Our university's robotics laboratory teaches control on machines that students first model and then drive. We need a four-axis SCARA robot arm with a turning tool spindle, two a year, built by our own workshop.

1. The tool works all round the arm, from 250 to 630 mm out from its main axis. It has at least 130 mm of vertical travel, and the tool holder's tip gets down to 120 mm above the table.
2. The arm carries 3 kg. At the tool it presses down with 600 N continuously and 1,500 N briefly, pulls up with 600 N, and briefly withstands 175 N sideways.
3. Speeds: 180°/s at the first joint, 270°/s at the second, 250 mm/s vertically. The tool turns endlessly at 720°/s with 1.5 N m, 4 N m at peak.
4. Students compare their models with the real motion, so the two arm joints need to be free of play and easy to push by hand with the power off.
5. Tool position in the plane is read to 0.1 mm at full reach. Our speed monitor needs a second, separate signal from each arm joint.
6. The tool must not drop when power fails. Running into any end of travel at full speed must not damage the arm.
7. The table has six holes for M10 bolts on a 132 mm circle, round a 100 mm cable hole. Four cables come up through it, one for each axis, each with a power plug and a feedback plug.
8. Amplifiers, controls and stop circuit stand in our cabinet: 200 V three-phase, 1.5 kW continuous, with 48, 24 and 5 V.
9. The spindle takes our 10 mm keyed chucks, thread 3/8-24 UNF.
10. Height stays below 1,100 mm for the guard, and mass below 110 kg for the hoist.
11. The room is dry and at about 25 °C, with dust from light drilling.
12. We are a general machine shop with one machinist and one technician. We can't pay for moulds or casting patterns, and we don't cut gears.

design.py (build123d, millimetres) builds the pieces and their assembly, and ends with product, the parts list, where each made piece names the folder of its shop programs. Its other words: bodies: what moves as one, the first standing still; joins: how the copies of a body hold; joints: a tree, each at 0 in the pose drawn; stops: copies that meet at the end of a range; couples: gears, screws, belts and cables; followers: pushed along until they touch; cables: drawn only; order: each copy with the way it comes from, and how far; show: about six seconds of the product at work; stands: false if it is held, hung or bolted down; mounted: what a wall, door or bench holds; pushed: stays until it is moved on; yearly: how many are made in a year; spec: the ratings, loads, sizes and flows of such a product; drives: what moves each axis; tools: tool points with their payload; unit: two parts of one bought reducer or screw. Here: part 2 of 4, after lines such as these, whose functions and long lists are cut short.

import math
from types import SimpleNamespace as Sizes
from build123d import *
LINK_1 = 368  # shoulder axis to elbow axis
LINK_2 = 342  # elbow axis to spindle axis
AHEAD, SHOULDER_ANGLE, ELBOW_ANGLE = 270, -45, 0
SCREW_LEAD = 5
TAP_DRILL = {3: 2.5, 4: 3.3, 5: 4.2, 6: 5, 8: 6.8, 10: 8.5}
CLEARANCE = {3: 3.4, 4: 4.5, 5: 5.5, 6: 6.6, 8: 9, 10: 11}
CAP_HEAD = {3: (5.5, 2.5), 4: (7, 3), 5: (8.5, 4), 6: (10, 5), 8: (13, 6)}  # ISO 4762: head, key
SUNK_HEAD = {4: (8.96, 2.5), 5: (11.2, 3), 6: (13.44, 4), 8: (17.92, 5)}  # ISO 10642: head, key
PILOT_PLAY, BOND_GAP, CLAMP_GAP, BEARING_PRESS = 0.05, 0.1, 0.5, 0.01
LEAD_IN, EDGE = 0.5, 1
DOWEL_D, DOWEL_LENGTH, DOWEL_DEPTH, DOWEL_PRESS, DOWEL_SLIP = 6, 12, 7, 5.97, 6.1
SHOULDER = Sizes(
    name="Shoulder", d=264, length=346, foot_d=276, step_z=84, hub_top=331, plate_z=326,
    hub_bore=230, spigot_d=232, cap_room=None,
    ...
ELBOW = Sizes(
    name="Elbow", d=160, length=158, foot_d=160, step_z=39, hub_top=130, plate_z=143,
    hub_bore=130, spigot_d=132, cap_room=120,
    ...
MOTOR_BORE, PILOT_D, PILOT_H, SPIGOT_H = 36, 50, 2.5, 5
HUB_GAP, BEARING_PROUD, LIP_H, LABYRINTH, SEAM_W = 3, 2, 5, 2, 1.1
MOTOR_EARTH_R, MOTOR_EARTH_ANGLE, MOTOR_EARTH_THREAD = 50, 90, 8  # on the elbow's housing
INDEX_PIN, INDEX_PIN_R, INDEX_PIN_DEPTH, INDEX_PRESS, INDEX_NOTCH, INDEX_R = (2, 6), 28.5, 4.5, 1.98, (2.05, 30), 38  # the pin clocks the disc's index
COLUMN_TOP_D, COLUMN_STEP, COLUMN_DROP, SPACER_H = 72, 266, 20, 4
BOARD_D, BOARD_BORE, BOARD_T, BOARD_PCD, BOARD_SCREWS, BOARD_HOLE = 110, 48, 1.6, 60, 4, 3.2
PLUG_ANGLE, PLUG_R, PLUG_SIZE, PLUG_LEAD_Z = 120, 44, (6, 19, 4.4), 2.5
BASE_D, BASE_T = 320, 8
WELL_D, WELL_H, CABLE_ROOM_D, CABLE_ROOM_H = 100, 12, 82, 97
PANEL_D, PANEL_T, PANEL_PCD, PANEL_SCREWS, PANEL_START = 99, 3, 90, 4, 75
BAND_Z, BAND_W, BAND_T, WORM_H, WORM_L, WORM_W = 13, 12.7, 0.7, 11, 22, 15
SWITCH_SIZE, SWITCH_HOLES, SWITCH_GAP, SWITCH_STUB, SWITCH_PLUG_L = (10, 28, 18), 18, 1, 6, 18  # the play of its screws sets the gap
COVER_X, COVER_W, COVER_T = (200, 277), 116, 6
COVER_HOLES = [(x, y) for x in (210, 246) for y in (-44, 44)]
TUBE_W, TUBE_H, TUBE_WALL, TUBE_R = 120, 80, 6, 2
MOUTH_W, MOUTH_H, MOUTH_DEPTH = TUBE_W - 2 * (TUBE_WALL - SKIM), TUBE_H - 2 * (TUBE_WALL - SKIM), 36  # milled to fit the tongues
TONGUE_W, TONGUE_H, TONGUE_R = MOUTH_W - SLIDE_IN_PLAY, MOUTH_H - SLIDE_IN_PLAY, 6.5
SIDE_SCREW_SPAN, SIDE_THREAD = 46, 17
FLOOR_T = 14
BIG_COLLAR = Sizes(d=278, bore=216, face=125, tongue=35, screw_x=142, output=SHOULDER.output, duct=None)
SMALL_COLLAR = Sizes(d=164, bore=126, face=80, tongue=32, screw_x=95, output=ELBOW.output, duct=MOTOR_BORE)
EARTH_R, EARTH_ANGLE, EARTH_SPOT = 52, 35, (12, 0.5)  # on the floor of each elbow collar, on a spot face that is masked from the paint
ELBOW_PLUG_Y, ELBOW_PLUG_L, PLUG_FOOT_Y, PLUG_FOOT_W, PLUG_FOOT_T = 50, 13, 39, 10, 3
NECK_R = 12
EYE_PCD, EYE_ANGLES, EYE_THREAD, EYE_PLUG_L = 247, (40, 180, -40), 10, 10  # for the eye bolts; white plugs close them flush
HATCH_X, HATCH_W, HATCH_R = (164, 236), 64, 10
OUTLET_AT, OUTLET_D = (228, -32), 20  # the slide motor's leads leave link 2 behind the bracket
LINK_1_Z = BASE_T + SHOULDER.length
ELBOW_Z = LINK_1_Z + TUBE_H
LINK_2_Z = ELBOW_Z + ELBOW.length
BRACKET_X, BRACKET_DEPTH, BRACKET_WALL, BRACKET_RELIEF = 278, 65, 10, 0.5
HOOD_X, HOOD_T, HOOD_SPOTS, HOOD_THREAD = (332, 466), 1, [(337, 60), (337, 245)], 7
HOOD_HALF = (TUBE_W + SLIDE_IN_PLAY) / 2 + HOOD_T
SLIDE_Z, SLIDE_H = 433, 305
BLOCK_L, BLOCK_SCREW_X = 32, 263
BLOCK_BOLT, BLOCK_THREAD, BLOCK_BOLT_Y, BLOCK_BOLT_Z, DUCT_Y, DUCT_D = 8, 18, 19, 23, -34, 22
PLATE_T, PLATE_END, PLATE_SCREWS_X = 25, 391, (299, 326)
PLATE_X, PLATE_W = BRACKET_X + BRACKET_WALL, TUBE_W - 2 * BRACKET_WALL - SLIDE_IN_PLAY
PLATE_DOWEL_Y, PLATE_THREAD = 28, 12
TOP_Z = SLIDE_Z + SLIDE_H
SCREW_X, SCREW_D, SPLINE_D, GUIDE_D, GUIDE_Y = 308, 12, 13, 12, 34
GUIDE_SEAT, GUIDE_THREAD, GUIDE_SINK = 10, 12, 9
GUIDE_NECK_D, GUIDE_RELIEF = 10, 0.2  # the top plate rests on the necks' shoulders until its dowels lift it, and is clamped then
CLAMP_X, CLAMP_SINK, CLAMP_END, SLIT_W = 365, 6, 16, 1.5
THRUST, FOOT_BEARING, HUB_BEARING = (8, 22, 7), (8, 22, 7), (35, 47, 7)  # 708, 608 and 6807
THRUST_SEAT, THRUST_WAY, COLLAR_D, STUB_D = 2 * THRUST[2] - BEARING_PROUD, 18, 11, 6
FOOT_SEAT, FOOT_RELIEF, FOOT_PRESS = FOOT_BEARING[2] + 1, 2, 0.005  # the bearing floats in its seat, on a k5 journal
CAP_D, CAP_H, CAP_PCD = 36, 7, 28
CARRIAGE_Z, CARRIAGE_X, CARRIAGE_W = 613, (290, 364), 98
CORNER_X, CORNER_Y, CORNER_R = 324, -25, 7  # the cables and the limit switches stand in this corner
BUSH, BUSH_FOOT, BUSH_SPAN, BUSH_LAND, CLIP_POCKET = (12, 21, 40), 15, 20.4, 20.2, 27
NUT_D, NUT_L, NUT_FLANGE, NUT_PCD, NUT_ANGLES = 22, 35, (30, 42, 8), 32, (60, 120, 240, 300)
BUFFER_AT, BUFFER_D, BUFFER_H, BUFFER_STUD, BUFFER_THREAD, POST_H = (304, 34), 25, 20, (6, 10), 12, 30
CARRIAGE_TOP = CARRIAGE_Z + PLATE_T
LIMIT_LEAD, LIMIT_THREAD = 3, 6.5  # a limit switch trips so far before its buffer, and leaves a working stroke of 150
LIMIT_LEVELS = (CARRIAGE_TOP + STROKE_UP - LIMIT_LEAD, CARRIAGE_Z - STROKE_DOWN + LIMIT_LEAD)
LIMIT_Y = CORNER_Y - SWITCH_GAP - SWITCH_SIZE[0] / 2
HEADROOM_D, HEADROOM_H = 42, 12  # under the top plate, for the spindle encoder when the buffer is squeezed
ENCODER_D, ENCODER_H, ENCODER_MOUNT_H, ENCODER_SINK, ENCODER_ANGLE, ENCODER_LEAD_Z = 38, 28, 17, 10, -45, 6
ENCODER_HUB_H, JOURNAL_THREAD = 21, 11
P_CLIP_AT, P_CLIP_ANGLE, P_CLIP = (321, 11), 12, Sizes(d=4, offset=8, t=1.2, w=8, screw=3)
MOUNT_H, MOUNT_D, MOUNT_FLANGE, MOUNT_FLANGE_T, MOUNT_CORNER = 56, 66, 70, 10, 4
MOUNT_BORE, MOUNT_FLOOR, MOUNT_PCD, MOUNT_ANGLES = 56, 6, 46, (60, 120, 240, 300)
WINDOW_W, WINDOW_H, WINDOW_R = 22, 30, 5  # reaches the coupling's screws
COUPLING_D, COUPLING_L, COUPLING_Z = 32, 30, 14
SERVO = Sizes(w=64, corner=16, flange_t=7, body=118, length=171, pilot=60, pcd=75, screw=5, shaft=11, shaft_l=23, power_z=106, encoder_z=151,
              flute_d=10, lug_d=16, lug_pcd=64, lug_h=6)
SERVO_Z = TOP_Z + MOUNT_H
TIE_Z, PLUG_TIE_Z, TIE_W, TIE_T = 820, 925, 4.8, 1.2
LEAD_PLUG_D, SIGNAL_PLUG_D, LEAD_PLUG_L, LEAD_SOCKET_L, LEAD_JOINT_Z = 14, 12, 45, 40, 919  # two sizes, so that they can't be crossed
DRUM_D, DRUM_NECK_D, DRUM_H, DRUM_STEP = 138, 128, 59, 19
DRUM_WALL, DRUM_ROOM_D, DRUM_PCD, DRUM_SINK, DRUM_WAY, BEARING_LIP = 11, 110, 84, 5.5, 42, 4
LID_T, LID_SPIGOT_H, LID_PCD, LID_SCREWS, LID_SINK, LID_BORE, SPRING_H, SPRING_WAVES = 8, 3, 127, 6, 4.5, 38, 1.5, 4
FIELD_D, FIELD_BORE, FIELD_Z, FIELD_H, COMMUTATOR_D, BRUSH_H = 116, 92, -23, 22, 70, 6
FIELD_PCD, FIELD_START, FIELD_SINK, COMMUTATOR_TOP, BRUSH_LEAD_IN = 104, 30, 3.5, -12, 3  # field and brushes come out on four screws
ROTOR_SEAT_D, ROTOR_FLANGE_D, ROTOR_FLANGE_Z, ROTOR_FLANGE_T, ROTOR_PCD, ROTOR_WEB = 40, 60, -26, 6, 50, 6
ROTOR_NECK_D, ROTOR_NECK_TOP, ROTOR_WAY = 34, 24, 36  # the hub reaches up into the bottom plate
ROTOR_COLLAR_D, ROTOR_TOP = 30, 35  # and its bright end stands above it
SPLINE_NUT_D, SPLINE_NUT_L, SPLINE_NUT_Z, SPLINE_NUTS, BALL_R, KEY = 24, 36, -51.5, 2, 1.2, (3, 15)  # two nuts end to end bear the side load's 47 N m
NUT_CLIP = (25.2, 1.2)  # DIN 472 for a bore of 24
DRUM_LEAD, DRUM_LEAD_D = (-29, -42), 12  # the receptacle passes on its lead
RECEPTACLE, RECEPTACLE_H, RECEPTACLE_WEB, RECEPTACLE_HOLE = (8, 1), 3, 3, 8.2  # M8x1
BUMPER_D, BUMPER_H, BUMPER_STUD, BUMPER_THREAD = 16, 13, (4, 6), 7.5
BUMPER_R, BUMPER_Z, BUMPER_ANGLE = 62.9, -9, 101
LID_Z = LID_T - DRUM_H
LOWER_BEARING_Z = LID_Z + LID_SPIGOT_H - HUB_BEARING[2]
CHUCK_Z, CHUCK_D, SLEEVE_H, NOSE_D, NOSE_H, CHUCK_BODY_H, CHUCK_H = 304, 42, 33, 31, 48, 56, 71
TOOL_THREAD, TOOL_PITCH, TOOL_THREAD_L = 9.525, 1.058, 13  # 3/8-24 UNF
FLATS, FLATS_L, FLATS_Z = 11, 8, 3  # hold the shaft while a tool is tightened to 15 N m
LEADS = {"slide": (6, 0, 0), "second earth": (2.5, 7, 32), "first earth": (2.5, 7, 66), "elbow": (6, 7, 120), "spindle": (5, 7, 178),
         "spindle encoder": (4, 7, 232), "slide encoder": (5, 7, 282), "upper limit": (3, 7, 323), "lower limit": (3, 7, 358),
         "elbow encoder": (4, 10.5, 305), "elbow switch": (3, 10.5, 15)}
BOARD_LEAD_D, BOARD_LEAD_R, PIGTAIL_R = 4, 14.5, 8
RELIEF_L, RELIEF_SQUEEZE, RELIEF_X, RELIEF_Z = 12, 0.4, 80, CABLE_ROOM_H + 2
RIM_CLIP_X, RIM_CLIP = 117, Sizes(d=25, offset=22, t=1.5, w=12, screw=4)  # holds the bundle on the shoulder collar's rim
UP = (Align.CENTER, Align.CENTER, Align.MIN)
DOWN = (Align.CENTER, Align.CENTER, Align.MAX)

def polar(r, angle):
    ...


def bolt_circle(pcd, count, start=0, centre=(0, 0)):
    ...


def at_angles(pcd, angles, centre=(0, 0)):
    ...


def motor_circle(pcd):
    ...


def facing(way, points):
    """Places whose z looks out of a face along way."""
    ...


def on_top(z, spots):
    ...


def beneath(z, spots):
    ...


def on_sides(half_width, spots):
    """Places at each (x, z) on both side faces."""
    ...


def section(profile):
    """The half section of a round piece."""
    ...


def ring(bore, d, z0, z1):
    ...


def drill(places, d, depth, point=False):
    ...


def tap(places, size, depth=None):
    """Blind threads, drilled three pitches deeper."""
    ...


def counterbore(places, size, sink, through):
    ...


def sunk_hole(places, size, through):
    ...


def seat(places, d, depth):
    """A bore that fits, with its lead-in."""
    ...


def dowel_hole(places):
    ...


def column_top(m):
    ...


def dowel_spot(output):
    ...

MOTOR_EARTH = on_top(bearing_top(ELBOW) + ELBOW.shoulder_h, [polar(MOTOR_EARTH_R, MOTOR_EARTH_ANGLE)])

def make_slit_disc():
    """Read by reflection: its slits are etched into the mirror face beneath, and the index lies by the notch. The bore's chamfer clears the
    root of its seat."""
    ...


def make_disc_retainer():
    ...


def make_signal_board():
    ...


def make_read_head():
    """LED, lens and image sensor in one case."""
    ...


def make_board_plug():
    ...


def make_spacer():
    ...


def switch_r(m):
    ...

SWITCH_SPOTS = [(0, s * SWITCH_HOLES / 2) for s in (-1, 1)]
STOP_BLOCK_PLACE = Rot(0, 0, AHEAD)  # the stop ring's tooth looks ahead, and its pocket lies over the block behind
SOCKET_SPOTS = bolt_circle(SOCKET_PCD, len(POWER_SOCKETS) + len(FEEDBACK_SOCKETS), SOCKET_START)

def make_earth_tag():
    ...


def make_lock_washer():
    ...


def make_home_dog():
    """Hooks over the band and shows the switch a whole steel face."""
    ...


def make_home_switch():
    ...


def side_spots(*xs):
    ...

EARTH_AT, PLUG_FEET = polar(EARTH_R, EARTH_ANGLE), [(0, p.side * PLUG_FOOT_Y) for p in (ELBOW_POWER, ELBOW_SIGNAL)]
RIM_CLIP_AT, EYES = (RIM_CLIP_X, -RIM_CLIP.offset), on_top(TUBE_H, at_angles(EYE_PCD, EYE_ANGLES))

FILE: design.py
def collar(c):
    """An open ring with a floor on the motor and a tongue that plugs into the tube."""
    with BuildPart() as piece:
        with BuildSketch() as plan:
            Circle(c.d / 2)
            with Locations((c.face + c.d / 2, 0)):
                Rectangle(c.d, c.d, mode=Mode.SUBTRACT)
            if c.duct:
                with Locations((c.face / 2, 0)):
                    Rectangle(c.face, TUBE_W)
                fillet(plan.vertices().filter_by_position(Axis.X, 1, c.face - 1), NECK_R)
        extrude(amount=TUBE_H)
        with BuildSketch(Plane.YZ.offset(c.face)):
            with Locations((0, TUBE_H / 2)):
                RectangleRounded(TONGUE_W, TONGUE_H, TONGUE_R)
        extrude(amount=c.tongue)
        chamfer(piece.faces().sort_by(Axis.X)[-1].edges(), EDGE)
        drill(on_top(TUBE_H, [(0, 0)]), c.bore, TUBE_H - FLOOR_T)
        seat(beneath(0, [(0, 0)]), PILOT_D, FLOOR_T)
        drill(beneath(0, motor_circle(c.output[1])), CLEARANCE[c.output[0]], FLOOR_T)
        seat(beneath(0, dowel_spot(c.output)), DOWEL_SLIP, FLOOR_T)
        tap(on_sides(TONGUE_W / 2, side_spots(c.screw_x)), 6, SIDE_THREAD)
        if c.duct:
            drill(facing((1, 0, 0), [(c.face + c.tongue, 0, TUBE_H / 2)]), c.duct, c.face + c.tongue - c.bore / 2 + 5)
            drill(beneath(0, [EARTH_AT, *PLUG_FEET]), 4, FLOOR_T)
            drill(on_top(FLOOR_T, [EARTH_AT]), *EARTH_SPOT)
        else:
            tap(on_top(TUBE_H, [RIM_CLIP_AT]), 4)
            tap(EYES, EYE_THREAD)
    return piece.part


def make_shoulder_collar():
    return collar(BIG_COLLAR)


def make_elbow_collar():
    return collar(SMALL_COLLAR)


TUBE_1 = Sizes(start=BIG_COLLAR.face, end=LINK_1 - SMALL_COLLAR.face, screws=(BIG_COLLAR.screw_x, LINK_1 - SMALL_COLLAR.screw_x))
TUBE_2 = Sizes(start=SMALL_COLLAR.face, end=BRACKET_X, screws=(SMALL_COLLAR.screw_x, BLOCK_SCREW_X))


def link_tube(t):
    with BuildPart() as tube:
        with BuildSketch(Plane.YZ.offset(t.start)):
            with Locations((0, TUBE_H / 2)):
                RectangleRounded(TUBE_W, TUBE_H, TUBE_R)
                Rectangle(TUBE_W - 2 * TUBE_WALL, TUBE_H - 2 * TUBE_WALL, mode=Mode.SUBTRACT)
        extrude(amount=t.end - t.start)
        with BuildSketch(Plane.YZ.offset(t.start), Plane.YZ.offset(t.end - MOUTH_DEPTH)):
            with Locations((0, TUBE_H / 2)):
                RectangleRounded(MOUTH_W, MOUTH_H, TONGUE_R)
        extrude(amount=MOUTH_DEPTH, mode=Mode.SUBTRACT)
        sunk_hole(on_sides(TUBE_W / 2, side_spots(*t.screws)), 6, TUBE_WALL)
        if t is TUBE_1:
            with BuildSketch(Plane.XY.offset(TUBE_H)):
                with Locations((sum(HATCH_X) / 2, 0)):
                    RectangleRounded(HATCH_X[1] - HATCH_X[0], HATCH_W, HATCH_R)
            extrude(amount=-TUBE_WALL, mode=Mode.SUBTRACT)
            drill(on_top(TUBE_H, COVER_HOLES), 4, TUBE_WALL)
        else:
            drill(on_top(TUBE_H, [OUTLET_AT]), OUTLET_D, TUBE_WALL)
    return tube.part


def make_first_tube():
    return link_tube(TUBE_1)


def make_second_tube():
    return link_tube(TUBE_2)


def make_cable_relief():
    """A rubber plug that grips each lead, so that a joint's twist doesn't reach the contacts."""
    r = (MOTOR_BORE + RELIEF_SQUEEZE) / 2
    with BuildPart() as relief:
        revolve(section([(0, 0), (r, 0, EDGE), (r, RELIEF_L, EDGE), (0, RELIEF_L)]), Axis.Z)
        for d, off, angle in LEADS.values():
            drill(on_top(RELIEF_L, [polar(off, 180 - angle)]), d, RELIEF_L)
        drill(on_top(RELIEF_L, [polar(BOARD_LEAD_R, PLUG_ANGLE - AHEAD - SHOULDER_ANGLE)]), BOARD_LEAD_D, RELIEF_L)
    return relief.part


def make_eye_plug():
    with BuildPart() as plug:
        revolve(section([(0, -EYE_PLUG_L), (EYE_THREAD / 2, -EYE_PLUG_L, EDGE), (EYE_THREAD / 2, 0), (0, 0)]), Axis.Z)
        Box(EYE_THREAD - 3, 1.2, 2, align=DOWN, mode=Mode.SUBTRACT)
    return plug.part


def make_bundle_tie():
    r = RIM_CLIP.d / 2
    with BuildPart() as tie:
        with BuildSketch(Plane.YZ):
            Circle(r + TIE_T)
            with PolarLocations(r + 2.5, 1, 135):
                Rectangle(5, 7)
            Circle(r, mode=Mode.SUBTRACT)
        extrude(amount=TIE_W / 2, both=True)
    return tie.part


def make_motor_socket(p):
    """The harness's half of one of the elbow motor's connectors, with a foot for one screw."""
    (length, w, h), reach = p.size, ELBOW_PLUG_Y - PLUG_FOOT_Y
    with BuildPart() as socket:
        with BuildSketch():
            with Locations((0, -p.side * reach / 2)):
                SlotCenterToCenter(reach, PLUG_FOOT_W, rotation=90)
        extrude(amount=PLUG_FOOT_T)
        with Locations((-PLUG_FOOT_W / 2, 0, 0)):
            Box(length, w, h, align=(Align.MIN, Align.CENTER, Align.MIN))
        with Locations((-PLUG_FOOT_W / 2, 0, h / 2)):
            Box(length / 2, w - 3, h - 3, align=(Align.MIN, Align.CENTER, Align.CENTER), mode=Mode.SUBTRACT)
        drill(on_top(PLUG_FOOT_T, [(0, -p.side * reach)]), CLEARANCE[4], PLUG_FOOT_T)
    return socket.part


def make_motor_plug(p):
    """The motor's half, with its latch."""
    length, w, h = p.size
    with BuildPart() as plug:
        with Locations((-PLUG_FOOT_W / 2, 0, h / 2)):
            Box(ELBOW_PLUG_L, w, h - 2, align=(Align.MAX, Align.CENTER, Align.CENTER))
            Box(length / 2 - 1, w - 3.1, h - 3.1, align=(Align.MIN, Align.CENTER, Align.CENTER))
        with Locations((-PLUG_FOOT_W / 2 - 1, 0, h - 1)):
            Box(ELBOW_PLUG_L - 4, 4, 3, align=(Align.MAX, Align.CENTER, Align.MIN))
    return plug.part


# ================================================================ slide
BLOCK_Z = LINK_2_Z + TUBE_H / 2 - SLIDE_Z  # the link's middle, on the bracket
BLOCK_BOLTS = [(s * BLOCK_BOLT_Y, t * BLOCK_BOLT_Z) for s in (-1, 1) for t in (-1, 1)]
BLOCK_DOWELS = [(0, t * BLOCK_BOLT_Z) for t in (-1, 1)]
PLATE_LEVELS = (PLATE_T / 2, SLIDE_H - PLATE_T / 2)
PLATE_SPOTS = [(x, z) for z in PLATE_LEVELS for x in PLATE_SCREWS_X]
GUIDES = [(LINK_2, s * GUIDE_Y) for s in (1, -1)]
SCREW_AT, SPINDLE_AT = (SCREW_X, 0), (LINK_2, 0)
DRUM_SPOTS = bolt_circle(DRUM_PCD, 4, 45)


def make_bracket_tongue():
    """Plugs into the second tube and carries the slide bracket"""
    face = lambda spots: facing((1, 0, 0), [(BRACKET_X, y, TUBE_H / 2 + z) for y, z in spots])
    with BuildPart() as block:
        with BuildSketch(Plane.YZ.offset(BRACKET_X)):
            with Locations((0, TUBE_H / 2)):
                RectangleRounded(TONGUE_W, TONGUE_H, TONGUE_R)
        extrude(amount=-BLOCK_L)
        chamfer(block.faces().sort_by(Axis.X)[0].edges(), EDGE)
        drill(face([(DUCT_Y, 0)]), DUCT_D, BLOCK_L)
        tap(face(BLOCK_BOLTS), BLOCK_BOLT, BLOCK_THREAD)
        dowel_hole(face(BLOCK_DOWELS))
        tap(on_sides(TONGUE_W / 2, side_spots(BLOCK_SCREW_X)), 6, SIDE_THREAD)
    return block.part


WEB_DOWELS = [(y, BLOCK_Z + z) for y, z in BLOCK_DOWELS] + [(s * PLATE_DOWEL_Y, z) for z in PLATE_LEVELS for s in (-1, 1)]

LIMIT_HOLES = [(LIMIT_Y, level - SLIDE_Z + z) for level in LIMIT_LEVELS for _, z in SWITCH_SPOTS]


def make_slide_bracket():
    """A length of channel, milled inside; its ends stand a little short of the plates' outer faces."""
    web = lambda spots: facing((1, 0, 0), [(PLATE_X, y, z) for y, z in spots])
    with BuildPart() as bracket:
        with BuildSketch(Plane.XY.offset(BRACKET_RELIEF)):
            with Locations((BRACKET_X, 0)):
                Rectangle(BRACKET_DEPTH, TUBE_W, align=(Align.MIN, Align.CENTER))
            with Locations((PLATE_X, 0)):
                Rectangle(BRACKET_DEPTH, TUBE_W - 2 * BRACKET_WALL, align=(Align.MIN, Align.CENTER), mode=Mode.SUBTRACT)
        extrude(amount=SLIDE_H - 2 * BRACKET_RELIEF)
        sunk_hole(on_sides(TUBE_W / 2, PLATE_SPOTS), 5, BRACKET_WALL)
        sunk_hole(web([(y, BLOCK_Z + z) for y, z in BLOCK_BOLTS]), BLOCK_BOLT, BRACKET_WALL)
        drill(web([(DUCT_Y, BLOCK_Z)]), DUCT_D, BRACKET_WALL)
        seat(web(WEB_DOWELS), DOWEL_SLIP, BRACKET_WALL)
        tap(web(LIMIT_HOLES), 3, LIMIT_THREAD)
        tap(on_sides(TUBE_W / 2, HOOD_SPOTS), 3, HOOD_THREAD)
    return bracket.part


def make_slide_cover():
    """Folded from sheet, with its bends drawn sharp. Floor and roof are cut out round the bracket and the end plates."""
    (x0, x1), low, corner = HOOD_X, BRACKET_RELIEF, (Align.MIN, Align.CENTER, Align.MIN)
    with BuildPart() as cover:
        with Locations((x0, 0, low)):
            Box(x1 - x0, 2 * HOOD_HALF, SLIDE_H - 2 * low, align=corner)
        with Locations((x0, 0, low + HOOD_T)):
            Box(x1 - x0 - HOOD_T, 2 * (HOOD_HALF - HOOD_T), SLIDE_H - 2 * (low + HOOD_T), align=corner, mode=Mode.SUBTRACT)
        for end, width in ((BRACKET_X + BRACKET_DEPTH, 2 * (HOOD_HALF - HOOD_T)), (PLATE_END, PLATE_W + 1)):
            with Locations((x0, 0, 0)):
                Box(end + 0.5 - x0, width, SLIDE_H, align=corner, mode=Mode.SUBTRACT)
        drill(on_sides(HOOD_HALF, HOOD_SPOTS), CLEARANCE[3], HOOD_T + 1)
    return cover.part


def end_plate_blank():
    """What both end plates share: outline, side threads and dowel holes."""
    with BuildPart() as plate:
        with Locations((PLATE_X, 0, 0)):
            Box(PLATE_END - PLATE_X, PLATE_W, PLATE_T, align=(Align.MIN, Align.CENTER, Align.MIN))
        chamfer(plate.edges().filter_by(Axis.Z), EDGE)
        tap(on_sides(PLATE_W / 2, [(x, PLATE_T / 2) for x in PLATE_SCREWS_X]), 5, PLATE_THREAD)
        dowel_hole(facing((-1, 0, 0), [(PLATE_X, s * PLATE_DOWEL_Y, PLATE_T / 2) for s in (-1, 1)]))
    return plate.part


def make_top_plate():
    """Carries the screw's fixed bearings, and grips the guide shafts in slit clamps."""
    with BuildPart() as plate:
        add(end_plate_blank())
        drill(on_top(PLATE_T, [SCREW_AT]), THRUST_WAY, PLATE_T)
        seat(on_top(PLATE_T, [SCREW_AT]), THRUST[1], THRUST_SEAT)
        tap(on_top(PLATE_T, bolt_circle(CAP_PCD, 4, 45, SCREW_AT)), 3)
        tap(on_top(PLATE_T, at_angles(MOUNT_PCD, MOUNT_ANGLES, SCREW_AT)), 4)
        drill(beneath(0, [SPINDLE_AT]), HEADROOM_D, HEADROOM_H)
        seat(beneath(0, GUIDES), GUIDE_NECK_D, PLATE_T)
        with BuildSketch():
            with Locations(*GUIDES):
                Rectangle(PLATE_END - LINK_2, SLIT_W, align=(Align.MIN, Align.CENTER))
        extrude(amount=PLATE_T, mode=Mode.SUBTRACT)
        clamps = on_sides(PLATE_W / 2, [(CLAMP_X, PLATE_T / 2)])
        tap(clamps, 5, PLATE_W / 2 - CLAMP_END)
        counterbore(clamps, 5, CLAMP_SINK, PLATE_W / 2 - GUIDE_Y)
    return plate.part


DRUM_HOLES = [(LINK_2 + x, y) for x, y in DRUM_SPOTS]
LEAD_SPOT = (LINK_2 + DRUM_LEAD[0], DRUM_LEAD[1])


def make_bottom_plate():
    """Carries the guide shafts and the screw's foot above, and the spindle motor below."""
    with BuildPart() as plate:
        add(end_plate_blank())
        drill(on_top(PLATE_T, [SPINDLE_AT]), ROTOR_WAY, PLATE_T)
        seat(beneath(0, [SPINDLE_AT]), PILOT_D, PILOT_H + 0.5)
        drill(on_top(PLATE_T, [SCREW_AT]), THRUST_WAY, FOOT_SEAT + FOOT_RELIEF)
        seat(on_top(PLATE_T, [SCREW_AT]), FOOT_BEARING[1], FOOT_SEAT)
        seat(on_top(PLATE_T, GUIDES), GUIDE_D, GUIDE_SEAT)
        counterbore(beneath(0, GUIDES), 5, GUIDE_SINK, PLATE_T)
        counterbore(on_top(PLATE_T, DRUM_HOLES), 5, DRUM_SINK, PLATE_T)
        drill(beneath(0, [LEAD_SPOT]), RECEPTACLE_HOLE, PLATE_T)
        drill(beneath(0, [LEAD_SPOT]), DRUM_LEAD_D, PLATE_T - RECEPTACLE_WEB)
        tap(on_top(PLATE_T, [P_CLIP_AT]), 3)
    return plate.part


def carriage_outline():
    (x0, x1), half = CARRIAGE_X, CARRIAGE_W / 2
    return [(x0, CORNER_Y, 2), (x0, half, 2), (x1, half, 2), (x1, -half, 2), (CORNER_X, -half, 2), (CORNER_X, CORNER_Y, CORNER_R)]


def make_carriage():
    pocket = (PLATE_T - BUSH_LAND) / 2
    with BuildPart() as carriage:
        with BuildSketch() as plan:
            with BuildLine():
                Polyline([corner[:2] for corner in carriage_outline()], close=True)
            make_face()
            for x, y, r in carriage_outline():
                fillet(plan.vertices().sort_by_distance((x, y, 0))[0], r)
        extrude(amount=PLATE_T, dir=(0, 0, 1))
        seat(on_top(PLATE_T, [SCREW_AT]), NUT_D, PLATE_T)
        tap(on_top(PLATE_T, at_angles(NUT_PCD, NUT_ANGLES, SCREW_AT)), 4)
        drill(on_top(PLATE_T, [SPINDLE_AT]), THRUST_WAY, PLATE_T)
        seat(on_top(PLATE_T, [SPINDLE_AT]), THRUST[1], THRUST_SEAT)
        tap(on_top(PLATE_T, bolt_circle(CAP_PCD, 4, 45, SPINDLE_AT)), 3)
        drill(on_top(PLATE_T, GUIDES) + beneath(0, GUIDES), CLIP_POCKET, pocket)
        seat(on_top(PLATE_T - pocket, GUIDES), BUSH[1], PLATE_T)
        drill(on_top(PLATE_T, [BUFFER_AT]), TAP_DRILL[BUFFER_STUD[0]], PLATE_T)
        drill(on_top(PLATE_T, [BUFFER_AT]) + beneath(0, [BUFFER_AT]), BUFFER_STUD[0], BUFFER_THREAD)
    return carriage.part


GUIDE_L, GUIDE_SHOULDER = SLIDE_H - PLATE_T + GUIDE_SEAT - 1, SLIDE_H - 2 * PLATE_T + GUIDE_SEAT - GUIDE_RELIEF


def guide_profile():
    return [(0, 0), (GUIDE_D / 2, 0, EDGE), (GUIDE_D / 2, GUIDE_SHOULDER, 0.2), (GUIDE_NECK_D / 2, GUIDE_SHOULDER), (GUIDE_NECK_D / 2, GUIDE_L, EDGE), (0, GUIDE_L)]


def make_guide_shaft():
    with BuildPart() as shaft:
        revolve(section(guide_profile()), Axis.Z)
        tap(beneath(0, [(0, 0)]), 5, GUIDE_THREAD)
    return shaft.part


def thrust_cap_profile(height, d):
    return [(THRUST[1] / 2, CLAMP_GAP, LEAD_IN), (d / 2, CLAMP_GAP, LEAD_IN), (d / 2, height, LEAD_IN), (THRUST_WAY / 2, height, LEAD_IN),
            (THRUST_WAY / 2, BEARING_PROUD), (THRUST[1] / 2, BEARING_PROUD)]


def make_bearing_cap():
    """Clamps the screw's bearings and centres the motor mount"""
    with BuildPart() as cap:
        revolve(section(thrust_cap_profile(CAP_H, CAP_D - PILOT_PLAY)), Axis.Z)
        drill(on_top(CAP_H, bolt_circle(CAP_PCD, 4, 45)), CLEARANCE[3], CAP_H)
    return cap.part


def make_encoder_mount():
    """Clamps the spindle's bearings in the carriage and carries its encoder."""
    with BuildPart() as mount:
        revolve(section(thrust_cap_profile(ENCODER_MOUNT_H, CAP_D)), Axis.Z)
        counterbore(on_top(ENCODER_MOUNT_H, bolt_circle(CAP_PCD, 4, 45)), 3, ENCODER_SINK, ENCODER_MOUNT_H)
        tap(on_top(ENCODER_MOUNT_H, bolt_circle(CAP_PCD, 2, 90)), 3)
    return mount.part


def make_motor_mount():
    """A spool with two square flanges."""
    with BuildPart() as mount:
        with BuildSketch(Plane.XY, Plane.XY.offset(MOUNT_H - MOUNT_FLANGE_T)):
            RectangleRounded(MOUNT_FLANGE, MOUNT_FLANGE, MOUNT_CORNER)
        extrude(amount=MOUNT_FLANGE_T)
        Cylinder(MOUNT_D / 2, MOUNT_H, align=UP)
        drill(on_top(MOUNT_H, [(0, 0)]), MOUNT_BORE, MOUNT_H - MOUNT_FLOOR)
        seat(on_top(MOUNT_H, [(0, 0)]), SERVO.pilot, PILOT_H + 0.5)
        seat(beneath(0, [(0, 0)]), CAP_D, MOUNT_FLOOR)
        drill(beneath(0, at_angles(MOUNT_PCD, MOUNT_ANGLES)), CLEARANCE[4], MOUNT_FLOOR)
        drill(on_top(MOUNT_H, bolt_circle(SERVO.pcd, 4, 45)), SERVO.screw, MOUNT_FLANGE_T)
        with BuildSketch(Plane.YZ):
            with Locations((0, MOUNT_H / 2)):
                RectangleRounded(WINDOW_W, WINDOW_H, WINDOW_R)
        extrude(amount=-MOUNT_D, mode=Mode.SUBTRACT)
    return mount.part


# Bought parts of the slide. The screw and the spline are ordered with their ends machined.
SCREW_FOOT = SLIDE_Z + PLATE_T - FOOT_BEARING[2] - 1
SCREW_RACE = (SLIDE_Z + PLATE_T + 3, TOP_Z - PLATE_T - 2)
SPLINE_TOP = CARRIAGE_TOP + ENCODER_MOUNT_H + ENCODER_HUB_H - 2


def journal(top, end):
    """The end of a shaft that hangs in a 708 pair under a face at top: collar, seat, M8x1 and stub."""
    thread_end = top + BEARING_PROUD + JOURNAL_THREAD
    return [(COLLAR_D / 2, top - THRUST_SEAT), (THRUST[0] / 2, top - THRUST_SEAT), (THRUST[0] / 2, thread_end, LEAD_IN),
            (STUB_D / 2, thread_end), (STUB_D / 2, end, LEAD_IN), (0, end)]


def make_ball_screw():
    """Its race is drawn as rings at the lead"""
    (z0, z1), foot = SCREW_RACE, (FOOT_BEARING[0] + FOOT_PRESS) / 2
    with BuildPart() as screw:
        revolve(section([(0, SCREW_FOOT), (foot, SCREW_FOOT, LEAD_IN), (foot, SLIDE_Z + PLATE_T), (COLLAR_D / 2, SLIDE_Z + PLATE_T),
                         (COLLAR_D / 2, z0), (SCREW_D / 2, z0), (SCREW_D / 2, z1), (COLLAR_D / 2, z1), *journal(TOP_Z, TOP_Z + COUPLING_Z + 11)]), Axis.Z)
        with Locations(*[(0, 0, z) for z in range(z0 + SCREW_LEAD, z1 - 2, SCREW_LEAD)]):
            Torus(SCREW_D / 2 + 0.3, 1.3, mode=Mode.SUBTRACT)
    return screw.part


def make_ball_nut():
    across, d, t = NUT_FLANGE
    with BuildPart() as nut:
        with BuildSketch():
            Circle(d / 2)
            Rectangle(across, d, mode=Mode.INTERSECT)
        extrude(amount=t)
        Cylinder((NUT_D - PILOT_PLAY) / 2, NUT_L - t, align=DOWN)
        drill(on_top(t, [(0, 0)]), SCREW_D + 0.1, NUT_L)
        drill(on_top(t, at_angles(NUT_PCD, NUT_ANGLES)), CLEARANCE[4], t)
    return nut.part


def make_bushing():
    bore, d, length = BUSH
    r, a, b = d / 2, BUSH_SPAN / 2, BUSH_SPAN / 2 + 1.3
    part = lambda reach: [(r, a), (r - 0.5, a), (r - 0.5, b), (r, b), (r, reach, LEAD_IN), (bore / 2 + 0.025, reach)]
    with BuildPart() as bushing:
        revolve(section(part(length - BUSH_FOOT) + [(p[0], -p[1], *p[2:]) for p in part(BUSH_FOOT)[::-1]]), Axis.Z)
    return bushing.part


def make_ball_bearing(size, inner):
    """One ring; the balls and shields are drawn with the outer ring"""
    bore, d, width = size
    land, lip = (bore + 0.32 * (d - bore)) / 2, (d - 0.2 * (d - bore)) / 2
    with BuildPart() as race:
        if inner:
            revolve(section([(bore / 2, 0, 0.3), (land, 0), (land, width), (bore / 2, width, 0.3)]), Axis.Z)
        else:
            revolve(section([(d / 2, 0, 0.3), (d / 2, width, 0.3), (lip, width), (lip, width - 0.3), (land + 0.05, width - 0.3), (land + 0.05, 0.3), (lip, 0.3), (lip, 0)]), Axis.Z)
    return race.part


def make_coupling():
    """Two split hubs and a bellows."""
    r, hub = COUPLING_D / 2, 10
    folds = [(r - 0.5 - 2 * (k % 2 == 0), hub + k) for k in range(COUPLING_L - 2 * hub + 1)]
    with BuildPart() as coupling:
        revolve(section([(STUB_D / 2, 0, LEAD_IN), (r, 0, LEAD_IN), (r, hub), *folds, (r, COUPLING_L - hub), (r, COUPLING_L, LEAD_IN), (SERVO.shaft / 2, COUPLING_L, LEAD_IN),
                         (SERVO.shaft / 2, COUPLING_L - hub), (r - 3.5, COUPLING_L - hub), (r - 3.5, hub), (STUB_D / 2, hub)]), Axis.Z)
        for z in (hub / 2 - 0.5, COUPLING_L - hub / 2 + 0.5):
            with Locations((0, r / 2, z)):
                Box(1, r, hub - 1, mode=Mode.SUBTRACT)
            drill(facing((-1, 0, 0), [(-r, 8, z)]), 5.5, r - 4)
    return coupling.part


SERVO_ROTOR_D, GLAND_D, GLAND_L = 30, 14, 12


def make_servo_case():
    """A ribbed body on a square flange, fluted at the corners for the screws, with the power lead's gland at the back."""
    with BuildPart() as case:
        with BuildSketch():
            RectangleRounded(MOUNT_FLANGE, MOUNT_FLANGE, MOUNT_CORNER)
        extrude(amount=SERVO.flange_t)
        with BuildSketch(Plane.XY.offset(SERVO.flange_t)):
            RectangleRounded(SERVO.w, SERVO.w, SERVO.corner)
            with Locations(*bolt_circle(SERVO.pcd, 4, 45)):
                Circle(SERVO.flute_d / 2, mode=Mode.SUBTRACT)
            with PolarLocations(SERVO.w / 2, 4):
                with GridLocations(0, 8, 1, 5):
                    Rectangle(5, 4, mode=Mode.SUBTRACT)
        extrude(amount=SERVO.body - SERVO.flange_t)
        Cylinder((SERVO.pilot - PILOT_PLAY) / 2, PILOT_H, align=DOWN)
        with Locations(*facing((-1, 0, 0), [(-SERVO.w / 2 + 3, 0, SERVO.power_z)])):
            Cone(GLAND_D / 2 + 1, GLAND_D / 2 - 2, GLAND_L + 3, align=UP)
        drill(on_top(SERVO.flange_t, bolt_circle(SERVO.pcd, 4, 45)), CLEARANCE[SERVO.screw], SERVO.flange_t)
        drill(on_top(SERVO.body, [(0, 0)]), SERVO_ROTOR_D + 1, SERVO.body - 12)
        drill(on_top(SERVO.body, [(0, 0)]), SERVO.shaft + 0.1, SERVO.body + PILOT_H)
    return case.part


def make_servo_cover():
    """Over the servo's brake and encoder; the flutes run on through it, and through a lug at each corner of its seam."""
    with BuildPart() as cover:
        with BuildSketch(Plane.XY.offset(SERVO.body)):
            RectangleRounded(SERVO.w, SERVO.w, SERVO.corner)
        extrude(amount=SERVO.length - SERVO.body)
        fillet(cover.faces().sort_by(Axis.Z)[-1].edges(), 3)
        with Locations(*on_top(SERVO.body, bolt_circle(SERVO.lug_pcd, 4, 45))):
            Cylinder(SERVO.lug_d / 2, SERVO.lug_h, align=UP)
        drill(on_top(SERVO.length, bolt_circle(SERVO.pcd, 4, 45)), SERVO.flute_d, SERVO.length - SERVO.body)
        with Locations(*facing((-1, 0, 0), [(-SERVO.w / 2, 0, SERVO.encoder_z)])):
            Cone(GLAND_D / 2 + 1, GLAND_D / 2 - 2, GLAND_L, align=UP)
        drill(beneath(SERVO.body, [(0, 0)]), SERVO.shaft + 0.1, 40)
    return cover.part


def make_servo_rotor():
    r, end = SERVO.shaft / 2, SERVO.body + 38
    with BuildPart() as rotor:
        revolve(section([(0, -SERVO.shaft_l), (r, -SERVO.shaft_l, LEAD_IN), (r, 12.2), (SERVO_ROTOR_D / 2, 12.2), (SERVO_ROTOR_D / 2, SERVO.body - 0.2),
                         (r, SERVO.body - 0.2), (r, end), (0, end)]), Axis.Z)
    return rotor.part


def make_lead_plug(d):
    r = d / 2
    with BuildPart() as plug:
        revolve(section([(3, 0), (r, 0, EDGE), (r, LEAD_PLUG_L - 4), (4, LEAD_PLUG_L), (3, LEAD_PLUG_L)]), Axis.Z)
    return plug.part


def make_lead_socket(d):
    r = d / 2
    with BuildPart() as socket:
        revolve(section([(3, 0), (r - 1.5, 0), (r - 1.5, -8), (r, -8, LEAD_IN), (r, -17, LEAD_IN), (r - 2, -17), (r - 2, 4 - LEAD_SOCKET_L), (3.5, -LEAD_SOCKET_L), (3, -LEAD_SOCKET_L)]), Axis.Z)
    return socket.part


def tie_outline(leads, grow):
    """Taut round the servo's body and both of its leads, each an (x, y, diameter)."""
    half, r = SERVO.w / 2 - SERVO.corner, SERVO.corner
    posts = [(half, half, r), (-half, half, r), (-half, -half, r), *[(x - SCREW_X, y, d / 2) for x, y, d in leads]]
    posts += [(half, -half, r)] * (leads[-1][0] + leads[-1][2] / 2 < SCREW_X + SERVO.w / 2)
    spans = []
    for (x0, y0, r0), (x1, y1, r1) in zip(posts, posts[1:] + posts[:1]):
        out = math.degrees(math.atan2(y1 - y0, x1 - x0) - math.acos((r0 - r1) / math.hypot(x1 - x0, y1 - y0)))
        spans.append((Vector(x0, y0) + polar(r0 + grow, out), Vector(x1, y1) + polar(r1 + grow, out)))
    with BuildSketch() as outline:
        with BuildLine():
            for (start, end), (after, _) in zip(spans, spans[1:] + spans[:1]):
                Line(start, end)
                TangentArc(end, after, tangent=end - start)
        make_face()
    return outline.sketch


def make_cable_tie(*leads):
    with BuildPart() as tie:
        extrude(tie_outline(leads, TIE_T), TIE_W / 2, both=True)
        extrude(tie_outline(leads, 0), TIE_W, both=True, mode=Mode.SUBTRACT)
        with Locations((-SERVO.w / 2 - 3, -12, 0)):
            Box(5, 7, 7)
    return tie.part

def make_p_clip(c):
    with BuildPart() as clip:
        with BuildSketch(Plane.YZ):
            with Locations((c.offset, c.d / 2 + c.t)):
                Circle(c.d / 2 + c.t)
            with Locations((-c.w / 2, 0)):
                Rectangle(c.offset + c.w / 2, 2 * c.t, align=Align.MIN)
            with Locations((c.offset, c.d / 2 + c.t)):
                Circle(c.d / 2, mode=Mode.SUBTRACT)
        extrude(amount=c.w / 2, both=True)
        drill(on_top(2 * c.t, [(0, 0)]), CLEARANCE[c.screw], 2 * c.t)
    return clip.part


def make_buffer(d, height, stud):
    r, length = stud[0] / 2, stud[1]
    with BuildPart() as buffer:
        revolve(section([(0, -length), (r, -length), (r, 0), (d / 2, 0), (d / 2, height, EDGE), (0, height)]), Axis.Z)
    return buffer.part


def make_buffer_post():
    size, length = BUFFER_STUD
    with BuildPart() as post:
        with BuildSketch():
            RegularPolygon(6.5, 6, major_radius=False)
        extrude(amount=POST_H)
        Cylinder(size / 2, length, align=DOWN)
        drill(on_top(POST_H, [(0, 0)]), size, BUFFER_THREAD)
    return post.part


# ================================================================ spindle
def drum_profile():
    pilot, bearing = (PILOT_D - PILOT_PLAY) / 2, HUB_BEARING[1] / 2
    return [(DRUM_WAY / 2, PILOT_H, LEAD_IN), (pilot, PILOT_H, LEAD_IN), (pilot, 0), (DRUM_NECK_D / 2, 0, LEAD_IN), (DRUM_NECK_D / 2, -DRUM_STEP),
            (DRUM_D / 2, -DRUM_STEP, EDGE), (DRUM_D / 2, LID_Z, LEAD_IN), (FIELD_D / 2, LID_Z, LEAD_IN), (FIELD_D / 2, FIELD_Z), (DRUM_ROOM_D / 2, FIELD_Z),
            (DRUM_ROOM_D / 2, -DRUM_WALL), (bearing, -DRUM_WALL, LEAD_IN), (bearing, -BEARING_LIP), (DRUM_WAY / 2, -BEARING_LIP)]


FIELD_SPOTS = bolt_circle(FIELD_PCD, 4, FIELD_START)
BUMPER_SEATS = [Rot(0, 0, s * BUMPER_ANGLE) * Pos(BUMPER_R, 0, BUMPER_Z) * Rot(0, 90, 0) for s in (1, -1)]


def make_spindle_housing():
    with BuildPart() as housing:
        revolve(section(drum_profile()), Axis.Z)
        drill(on_top(0, DRUM_SPOTS), 5, DRUM_WALL)
        drill(on_top(0, FIELD_SPOTS), 3, DRUM_WALL)
        drill(on_top(0, [DRUM_LEAD]), DRUM_LEAD_D, -FIELD_Z - BRUSH_H)
        with Locations(*BUMPER_SEATS):
            Cylinder((BUMPER_D + 1) / 2, DRUM_D - DRUM_NECK_D, align=UP, mode=Mode.SUBTRACT)
        tap(BUMPER_SEATS, BUMPER_STUD[0], BUMPER_THREAD)
        tap(beneath(LID_Z, bolt_circle(LID_PCD, LID_SCREWS)), 4)
    return housing.part


def lid_profile():
    spigot, top, floor = (FIELD_D - PILOT_PLAY) / 2, LID_Z + LID_SPIGOT_H, LOWER_BEARING_Z - SPRING_H
    return [(LID_BORE / 2, -DRUM_H, LEAD_IN), (DRUM_D / 2, -DRUM_H, 2 * LEAD_IN), (DRUM_D / 2, LID_Z, LEAD_IN), (spigot, LID_Z), (spigot, top, LEAD_IN),
            (HUB_BEARING[1] / 2, top, LEAD_IN), (HUB_BEARING[1] / 2, floor), (LID_BORE / 2, floor)]


def make_spindle_cover():
    with BuildPart() as cover:
        revolve(section(lid_profile()), Axis.Z)
        counterbore(beneath(-DRUM_H, bolt_circle(LID_PCD, LID_SCREWS)), 4, LID_SINK, LID_T)
    return cover.part


NUT_LEVELS = [SPLINE_NUT_Z + k * SPLINE_NUT_L for k in range(SPLINE_NUTS)]
CLIP_LEVELS = (SPLINE_NUT_Z - NUT_CLIP[1], NUT_LEVELS[-1] + SPLINE_NUT_L)


def rotor_hub_profile():
    race, body, flange, bore = (HUB_BEARING[0] + BEARING_PRESS) / 2, (ROTOR_SEAT_D - PILOT_PLAY) / 2, ROTOR_FLANGE_D / 2, SPLINE_NUT_D / 2
    shoulder, flange_top = LOWER_BEARING_Z + HUB_BEARING[2], ROTOR_FLANGE_Z + ROTOR_FLANGE_T
    return [(bore, LOWER_BEARING_Z, LEAD_IN), (race, LOWER_BEARING_Z, LEAD_IN), (race, shoulder), (body, shoulder, LEAD_IN), (body, ROTOR_FLANGE_Z),
            (flange, ROTOR_FLANGE_Z, LEAD_IN), (flange, flange_top, LEAD_IN), (body, flange_top), (body, -DRUM_WALL, LEAD_IN), (race, -DRUM_WALL),
            (race, -BEARING_LIP), (ROTOR_NECK_D / 2, LEAD_IN - BEARING_LIP), (ROTOR_NECK_D / 2, ROTOR_NECK_TOP, LEAD_IN),
            (ROTOR_COLLAR_D / 2, ROTOR_NECK_TOP), (ROTOR_COLLAR_D / 2, ROTOR_TOP, LEAD_IN), (bore, ROTOR_TOP, LEAD_IN)]


CLIP_GROOVES = [(CLIP_LEVELS[0] - 0.1, SPLINE_NUT_Z), (CLIP_LEVELS[1], CLIP_LEVELS[1] + NUT_CLIP[1] + 0.1)]
KEYWAY_R = SPLINE_NUT_D / 2 + KEY[0] / 2 + 0.1


def make_rotor_hub():
    """Carries the armature outside and the keyed spline nuts inside."""
    with BuildPart() as hub:
        revolve(section(rotor_hub_profile()), Axis.Z)
        for z0, z1 in CLIP_GROOVES:
            revolve(ring(SPLINE_NUT_D - 2, NUT_CLIP[0], z0, z1), Axis.Z, mode=Mode.SUBTRACT)
        Box(KEYWAY_R, KEY[0], 2 * DRUM_H, align=(Align.MIN, Align.CENTER, Align.CENTER), mode=Mode.SUBTRACT)
        drill(beneath(ROTOR_FLANGE_Z, bolt_circle(ROTOR_PCD, 4, 45)), 4, ROTOR_FLANGE_T)
    return hub.part


def make_field_ring():
    r, low = (FIELD_D - PILOT_PLAY) / 2, FIELD_Z - FIELD_H
    with BuildPart() as field:
        revolve(section([(FIELD_BORE / 2, low), (r, low), (r, FIELD_Z, LEAD_IN), (FIELD_BORE / 2, FIELD_Z)]), Axis.Z)
        with Locations((0, 0, FIELD_Z)):
            with PolarLocations(FIELD_BORE / 2, 12, 15):
                Box(10, 4, FIELD_H, align=DOWN, mode=Mode.SUBTRACT)
        counterbore(beneath(low, FIELD_SPOTS), 3, FIELD_SINK, FIELD_H)
    return field.part


def make_brush_ring():
    """Four carbon brushes on an insulating ring."""
    with BuildPart() as brushes:
        revolve(ring(FIELD_BORE + 2, DRUM_ROOM_D - 1, FIELD_Z, FIELD_Z + BRUSH_H), Axis.Z)
        with Locations((0, 0, FIELD_Z + 3.5)):
            with PolarLocations(COMMUTATOR_D / 2, 4):
                Box((FIELD_BORE - COMMUTATOR_D) / 2 + 4, 5, 4, align=(Align.MIN, Align.CENTER, Align.MIN))
        drill(beneath(FIELD_Z, FIELD_SPOTS), CLEARANCE[3], BRUSH_H)
    return brushes.part


def make_capacitor():
    with BuildPart() as capacitor:
        with BuildSketch():
            RectangleRounded(2.5, 7.2, 0.4)
        extrude(amount=4.5)
    return capacitor.part


def make_receptacle():
    """An M8 receptacle that goes in from behind, already wired; its flange lies under z = 0."""
    r, flange, top = RECEPTACLE[0] / 2, (DRUM_LEAD_D - 1) / 2, RECEPTACLE_WEB + RECEPTACLE_H + SWITCH_STUB
    with BuildPart() as receptacle:
        revolve(section([(0, -8), (r, -8, LEAD_IN), (r, -2), (flange, -2), (flange, 0), (r, 0), (r, top, LEAD_IN), (0, top)]), Axis.Z)
    return receptacle.part


def make_armature():
    """Wound rotor and commutator, on a web that screws to the hub. The commutator's cone lifts the brushes as it goes in."""
    r, low, web, room = FIELD_BORE / 2 - 0.5, FIELD_Z - FIELD_H, ROTOR_FLANGE_Z - ROTOR_WEB, ROTOR_FLANGE_D / 2 + 1
    with BuildPart() as armature:
        revolve(section([(ROTOR_SEAT_D / 2, ROTOR_FLANGE_Z, LEAD_IN), (room, ROTOR_FLANGE_Z), (room, COMMUTATOR_TOP), (COMMUTATOR_D / 2, COMMUTATOR_TOP, BRUSH_LEAD_IN),
                         (COMMUTATOR_D / 2, FIELD_Z + 2), (r - 2, FIELD_Z + 2, EDGE), (r - 2, FIELD_Z), (r, FIELD_Z), (r, low), (r - 2, low), (r - 2, low - 2, EDGE),
                         (room, low - 2), (room, web), (ROTOR_SEAT_D / 2, web)]), Axis.Z)
        drill(on_top(ROTOR_FLANGE_Z, bolt_circle(ROTOR_PCD, 4, 45)), CLEARANCE[4], ROTOR_WEB)
    return armature.part


def make_wave_spring():
    """Its crests each way are drawn as pads"""
    with BuildPart() as spring:
        revolve(ring(42, HUB_BEARING[1] - 0.5, SPRING_H / 3, 2 * SPRING_H / 3), Axis.Z)
        for k in range(2 * SPRING_WAVES):
            with Locations(Rot(0, 0, 180 * k / SPRING_WAVES) * Pos(22.1, 0, (k % 2) * SPRING_H / 2)):
                Box(1.8, 4, SPRING_H / 2, align=UP)
    return spring.part


def make_spline_shaft():
    r, top = SPLINE_D / 2, CARRIAGE_Z + 8
    with BuildPart() as shaft:
        revolve(section([(0, CHUCK_Z - TOOL_THREAD_L), (TOOL_THREAD / 2, CHUCK_Z - TOOL_THREAD_L, LEAD_IN), (TOOL_THREAD / 2, CHUCK_Z), (r, CHUCK_Z), (r, top),
                         (COLLAR_D / 2, top), *journal(CARRIAGE_TOP, SPLINE_TOP)]), Axis.Z)
        tap(on_top(SPLINE_TOP, [(0, 0)]), 3)
        with Locations(*on_top(CHUCK_Z, bolt_circle(SPLINE_D + 0.6, 4))):
            Cylinder(BALL_R, top - CHUCK_Z, align=UP, mode=Mode.SUBTRACT)
        with Locations(*on_top(CHUCK_Z + FLATS_Z, [(0, -FLATS), (0, FLATS)])):
            Box(SPLINE_D, FLATS, FLATS_L, align=UP, mode=Mode.SUBTRACT)
    return shaft.part


def make_spline_nut():
    """Its four rows of balls are drawn as ribs; its end seals lie within its length"""
    with BuildPart() as nut:
        revolve(section([(SPLINE_D / 2 + 0.05, 0), (SPLINE_NUT_D / 2, 0, LEAD_IN), (SPLINE_NUT_D / 2, SPLINE_NUT_L, LEAD_IN), (SPLINE_D / 2 + 0.05, SPLINE_NUT_L)]), Axis.Z)
        with Locations(*on_top(3, bolt_circle(SPLINE_D + 0.6, 4))):
            Cylinder(BALL_R - 0.04, SPLINE_NUT_L - 6, align=UP)
        with Locations((SPLINE_NUT_D / 2, 0, SPLINE_NUT_L / 2)):
            Box(KEY[0], KEY[0], KEY[1], mode=Mode.SUBTRACT)
    return nut.part


def make_key():
    with BuildPart() as key:
        Box(KEY[0], KEY[0], KEY[1])
    return key.part


def make_encoder_case():
    with BuildPart() as case:
        revolve(section([(5.1, 0), (ENCODER_D / 2, 0, LEAD_IN), (ENCODER_D / 2, ENCODER_H, EDGE), (3.5, ENCODER_H), (3.5, ENCODER_HUB_H + 1), (5.1, ENCODER_HUB_H + 1), (5.1, 14), (11, 14), (11, 12), (5.1, 12)]), Axis.Z)
        with Locations(*facing((*polar(1, ENCODER_ANGLE), 0), [(*polar(ENCODER_D / 2 - 2, ENCODER_ANGLE), ENCODER_LEAD_Z)])):
            Cone(4.5, 3, 9, align=UP)
        counterbore(on_top(ENCODER_H, bolt_circle(CAP_PCD, 2, 90)), 3, 4, ENCODER_H)
    return case.part


def make_encoder_hub():
    with BuildPart() as hub:
        revolve(section([(STUB_D / 2, 0, LEAD_IN), (5, 0), (5, 12.2), (10.5, 12.2), (10.5, 13.8), (5, 13.8), (5, ENCODER_HUB_H), (CLEARANCE[3] / 2, ENCODER_HUB_H),
                         (CLEARANCE[3] / 2, ENCODER_HUB_H - 2), (STUB_D / 2, ENCODER_HUB_H - 2)]), Axis.Z)
    return hub.part


SLEEVE_BORE, JAW_D, JAW_TOP = 32, 12, -40


def make_chuck_body():
    r, nose = SLEEVE_BORE / 2, NOSE_D / 2
    with BuildPart() as body:
        revolve(section([(TOOL_THREAD / 2, 0), (r, 0, LEAD_IN), (r, -SLEEVE_H), (nose, -SLEEVE_H), (nose, -NOSE_H), (9, -CHUCK_BODY_H), (JAW_D / 2, -CHUCK_BODY_H),
                         (JAW_D / 2, JAW_TOP), (0, JAW_TOP), (0, -TOOL_THREAD_L - 3), (TOOL_THREAD / 2, -TOOL_THREAD_L - 3)]), Axis.Z)
        drill([Rot(0, 0, 120 * k) * Pos(nose, 0, -SLEEVE_H - 7) * Rot(0, 90, 0) for k in range(3)], 6, 6)
    return body.part


def make_chuck_sleeve():
    """With the teeth that the key turns."""
    r = CHUCK_D / 2
    with BuildPart() as sleeve:
        revolve(section([(SLEEVE_BORE / 2, -1), (r, -1, 2 * EDGE), (r, -15), (r - 1, -16), (r - 1, -18), (r, -19), (r, 4 - SLEEVE_H), (r - 2, -SLEEVE_H), (SLEEVE_BORE / 2, -SLEEVE_H)]), Axis.Z)
        with Locations((0, 0, -SLEEVE_H)):
            with PolarLocations(r, 24):
                Box(8, 2, 3, align=UP, mode=Mode.SUBTRACT)
    return sleeve.part


def make_chuck_jaw():
    with BuildPart() as jaw:
        revolve(section([(1.2, JAW_TOP), (JAW_D / 2, JAW_TOP), (JAW_D / 2, -CHUCK_BODY_H - 5), (3, -CHUCK_H), (1.2, -CHUCK_H)]), Axis.Z, 95)
    return jaw.part


# ================================================================ fasteners
def socket_of(key, top, depth):
    with BuildSketch(Plane.XY.offset(top - depth)) as hexagon:
        RegularPolygon(key / 2, 6, major_radius=False)
    return hexagon.sketch


def make_cap_screw(size, length):
    head, key = CAP_HEAD[size]
    with BuildPart() as screw:
        revolve(section([(0, -length), (size / 2, -length, 0.1 * size), (size / 2, 0), (head / 2, 0), (head / 2, size, 0.1 * size), (0, size)]), Axis.Z)
        extrude(socket_of(key, size, 0.55 * size), size, mode=Mode.SUBTRACT)
    return screw.part


def make_sunk_screw(size, length):
    head, key = SUNK_HEAD[size]
    with BuildPart() as screw:
        revolve(section([(0, -length), (size / 2, -length, 0.1 * size), (size / 2, (size - head) / 2), (head / 2, 0), (0, 0)]), Axis.Z)
        extrude(socket_of(key, 0, 0.44 * size), size, mode=Mode.SUBTRACT)
    return screw.part


def make_button_screw(length):
    """ISO 7380 M3."""
    with BuildPart() as screw:
        revolve(section([(0, -length), (1.5, -length, 0.3), (1.5, 0), (2.85, 0), (2.85, 0.25), (2.4, 1), (1.3, 1.65), (0, 1.65)]), Axis.Z)
        extrude(socket_of(2, 1.65, 1), 2, mode=Mode.SUBTRACT)
    return screw.part


def make_nut(size, across, height):
    with BuildPart() as nut:
        with BuildSketch():
            RegularPolygon(across / 2, 6, major_radius=False)
        extrude(amount=height)
        bevel = 0.2 * height
        revolve(section([(size / 2, 0), (across / 2, 0), (0.58 * across, bevel), (0.58 * across, height - bevel), (across / 2, height), (size / 2, height)]), Axis.Z, mode=Mode.INTERSECT)
    return nut.part


def make_locknut():
    """ISO 10511 M8x1."""
    with BuildPart() as nut:
        add(make_nut(8, 13, 6.8))
        revolve(section([(4, 6.8), (6.1, 6.8), (6.1, 9.2, 0.9), (4, 9.2)]), Axis.Z)
    return nut.part


def make_dowel(d, length):
    with BuildPart() as dowel:
        revolve(section([(0, 0), (d / 2, 0, 0.1 * d), (d / 2, length, 0.1 * d), (0, length)]), Axis.Z)
    return dowel.part


# ================================================================ where things stand
HEADING = AHEAD + SHOULDER_ANGLE
ARM = Rot(0, 0, HEADING)
FOREARM = ARM * Pos(LINK_1, 0, 0) * Rot(0, 0, ELBOW_ANGLE)
SHOULDER.fixed, SHOULDER.turning = Pos(0, 0, BASE_T), ARM * Pos(0, 0, BASE_T)
ELBOW.fixed, ELBOW.turning = ARM * Pos(LINK_1, 0, ELBOW_Z), FOREARM * Pos(0, 0, ELBOW_Z)
MOTORS = (SHOULDER, ELBOW)
FIRST_LINK, SECOND_LINK = ARM * Pos(0, 0, LINK_1_Z), FOREARM * Pos(0, 0, LINK_2_Z)
LOWER_COLLAR = ELBOW.fixed * Rot(0, 180, 0)
PANEL = SHOULDER.fixed * Pos(0, 0, WELL_H - PANEL_T)
COVER = ARM * Pos(0, 0, ELBOW_Z)
SWITCHES = (Pos(0, switch_r(SHOULDER), BASE_T) * Rot(0, 0, 90), COVER * Pos(LINK_1 - switch_r(ELBOW), 0, COVER_T))
SWITCH_LEAD_Z = SWITCH_SIZE[2] / 2
BRACKET, TOP_PLATE, CARRIAGE = FOREARM * Pos(0, 0, SLIDE_Z), FOREARM * Pos(0, 0, TOP_Z - PLATE_T), FOREARM * Pos(0, 0, CARRIAGE_Z)
SCREW_AXIS, SPINDLE_AXIS = FOREARM * Pos(SCREW_X, 0, 0), FOREARM * Pos(LINK_2, 0, 0)
MOUNT, SERVO_FACE = SCREW_AXIS * Pos(0, 0, TOP_Z), SCREW_AXIS * Pos(0, 0, SERVO_Z)
DRUM, CHUCK = SPINDLE_AXIS * Pos(0, 0, SLIDE_Z), SPINDLE_AXIS * Pos(0, 0, CHUCK_Z)
ENCODER_MOUNT = SPINDLE_AXIS * Pos(0, 0, CARRIAGE_TOP)
ENCODER = ENCODER_MOUNT * Pos(0, 0, ENCODER_MOUNT_H)
LOOP_CLIP = BRACKET * Pos(*P_CLIP_AT, PLATE_T) * Rot(0, 0, P_CLIP_ANGLE)
EARTHS = [frame * Pos(*EARTH_AT, FLOOR_T - EARTH_SPOT[1]) * Rot(0, 0, EARTH_ANGLE - 90) for frame in (LOWER_COLLAR, SECOND_LINK)]
EARTHS += [ELBOW.fixed * MOTOR_EARTH[0] * Rot(0, 0, MOTOR_EARTH_ANGLE - 90)]
PANEL_TAG = PANEL * Pos(0, 0, PANEL_T) * Rot(0, 0, PANEL_START)
RELIEFS = (SHOULDER.turning * Pos(0, 0, RELIEF_Z), FIRST_LINK * Pos(LINK_1 - RELIEF_X - RELIEF_L, 0, TUBE_H / 2) * Rot(0, 90, 0),
           SECOND_LINK * Pos(RELIEF_X, 0, TUBE_H / 2) * Rot(0, 90, 180))
LIMITS = [FOREARM * Location(Plane((PLATE_X, LIMIT_Y, z), x_dir=(0, 1, 0), z_dir=(1, 0, 0))) for z in LIMIT_LEVELS]
STOP, CREST_Z = SHOULDER.fixed * STOP_BLOCK_PLACE, ELBOW_Z + RIM_CLIP.t + RIM_CLIP.d / 2
SWITCH_PLUG = Pos(0, SWITCH_SIZE[1] / 2, SWITCH_LEAD_Z) * Rot(-90, 0, 0)


def socket_place(s):
    return PANEL * Pos(*SOCKET_SPOTS[s.place])


def plug_place(p):
    return LOWER_COLLAR * Pos(0, p.side * ELBOW_PLUG_Y, FLOOR_T)


def board_place(m):
    return m.fixed * Pos(0, 0, column_top(m) + SPACER_H)


def on_board(m, angle, r):
    return board_place(m) * Rot(0, 0, angle) * Pos(r, 0, BOARD_T)


def dog_place(m):
    return m.turning * Rot(0, 0, m.band_dog) * Pos(0, 0, BAND_Z)


def set_out(piece, frame, places):
    return [frame * place * piece for place in places]


if __name__ == "__main__":
    S, E = SHOULDER, ELBOW
    m3x8, m3x12, m3x20, m3x30, m3x40 = (make_cap_screw(3, n) for n in (8, 12, 20, 30, 40))
    m4x8, m4x12, m4x16 = (make_cap_screw(4, n) for n in (8, 12, 16))
    m5x16, m5x20, m5x25, m5x30 = (make_cap_screw(5, n) for n in (16, 20, 25, 30))
    m6x20, m6x25, m6x30, m8x30 = (make_cap_screw(*size) for size in ((6, 20), (6, 25), (6, 30), (8, 30)))
    sunk4, sunk5, sunk6, sunk8 = (make_sunk_screw(size, 20) for size in (4, 5, 6, 8))
    dowel, index_pin, locknut = Pos(0, 0, -DOWEL_DEPTH) * make_dowel(DOWEL_D, DOWEL_LENGTH), Pos(0, 0, -INDEX_PIN_DEPTH) * make_dowel(*INDEX_PIN), make_locknut()
    tag, lock_washer, relief, button = make_earth_tag(), make_lock_washer(), make_cable_relief(), make_button_screw(8)
    elbow_collar = make_elbow_collar()
    board, head, plug, spacer = make_signal_board(), make_read_head(), make_board_plug(), make_spacer()
    disc, retainer, dog, switch = make_slit_disc(), make_disc_retainer(), make_home_dog(), make_home_switch()
    thrust_inner, thrust_outer = make_ball_bearing(THRUST, True), make_ball_bearing(THRUST, False)
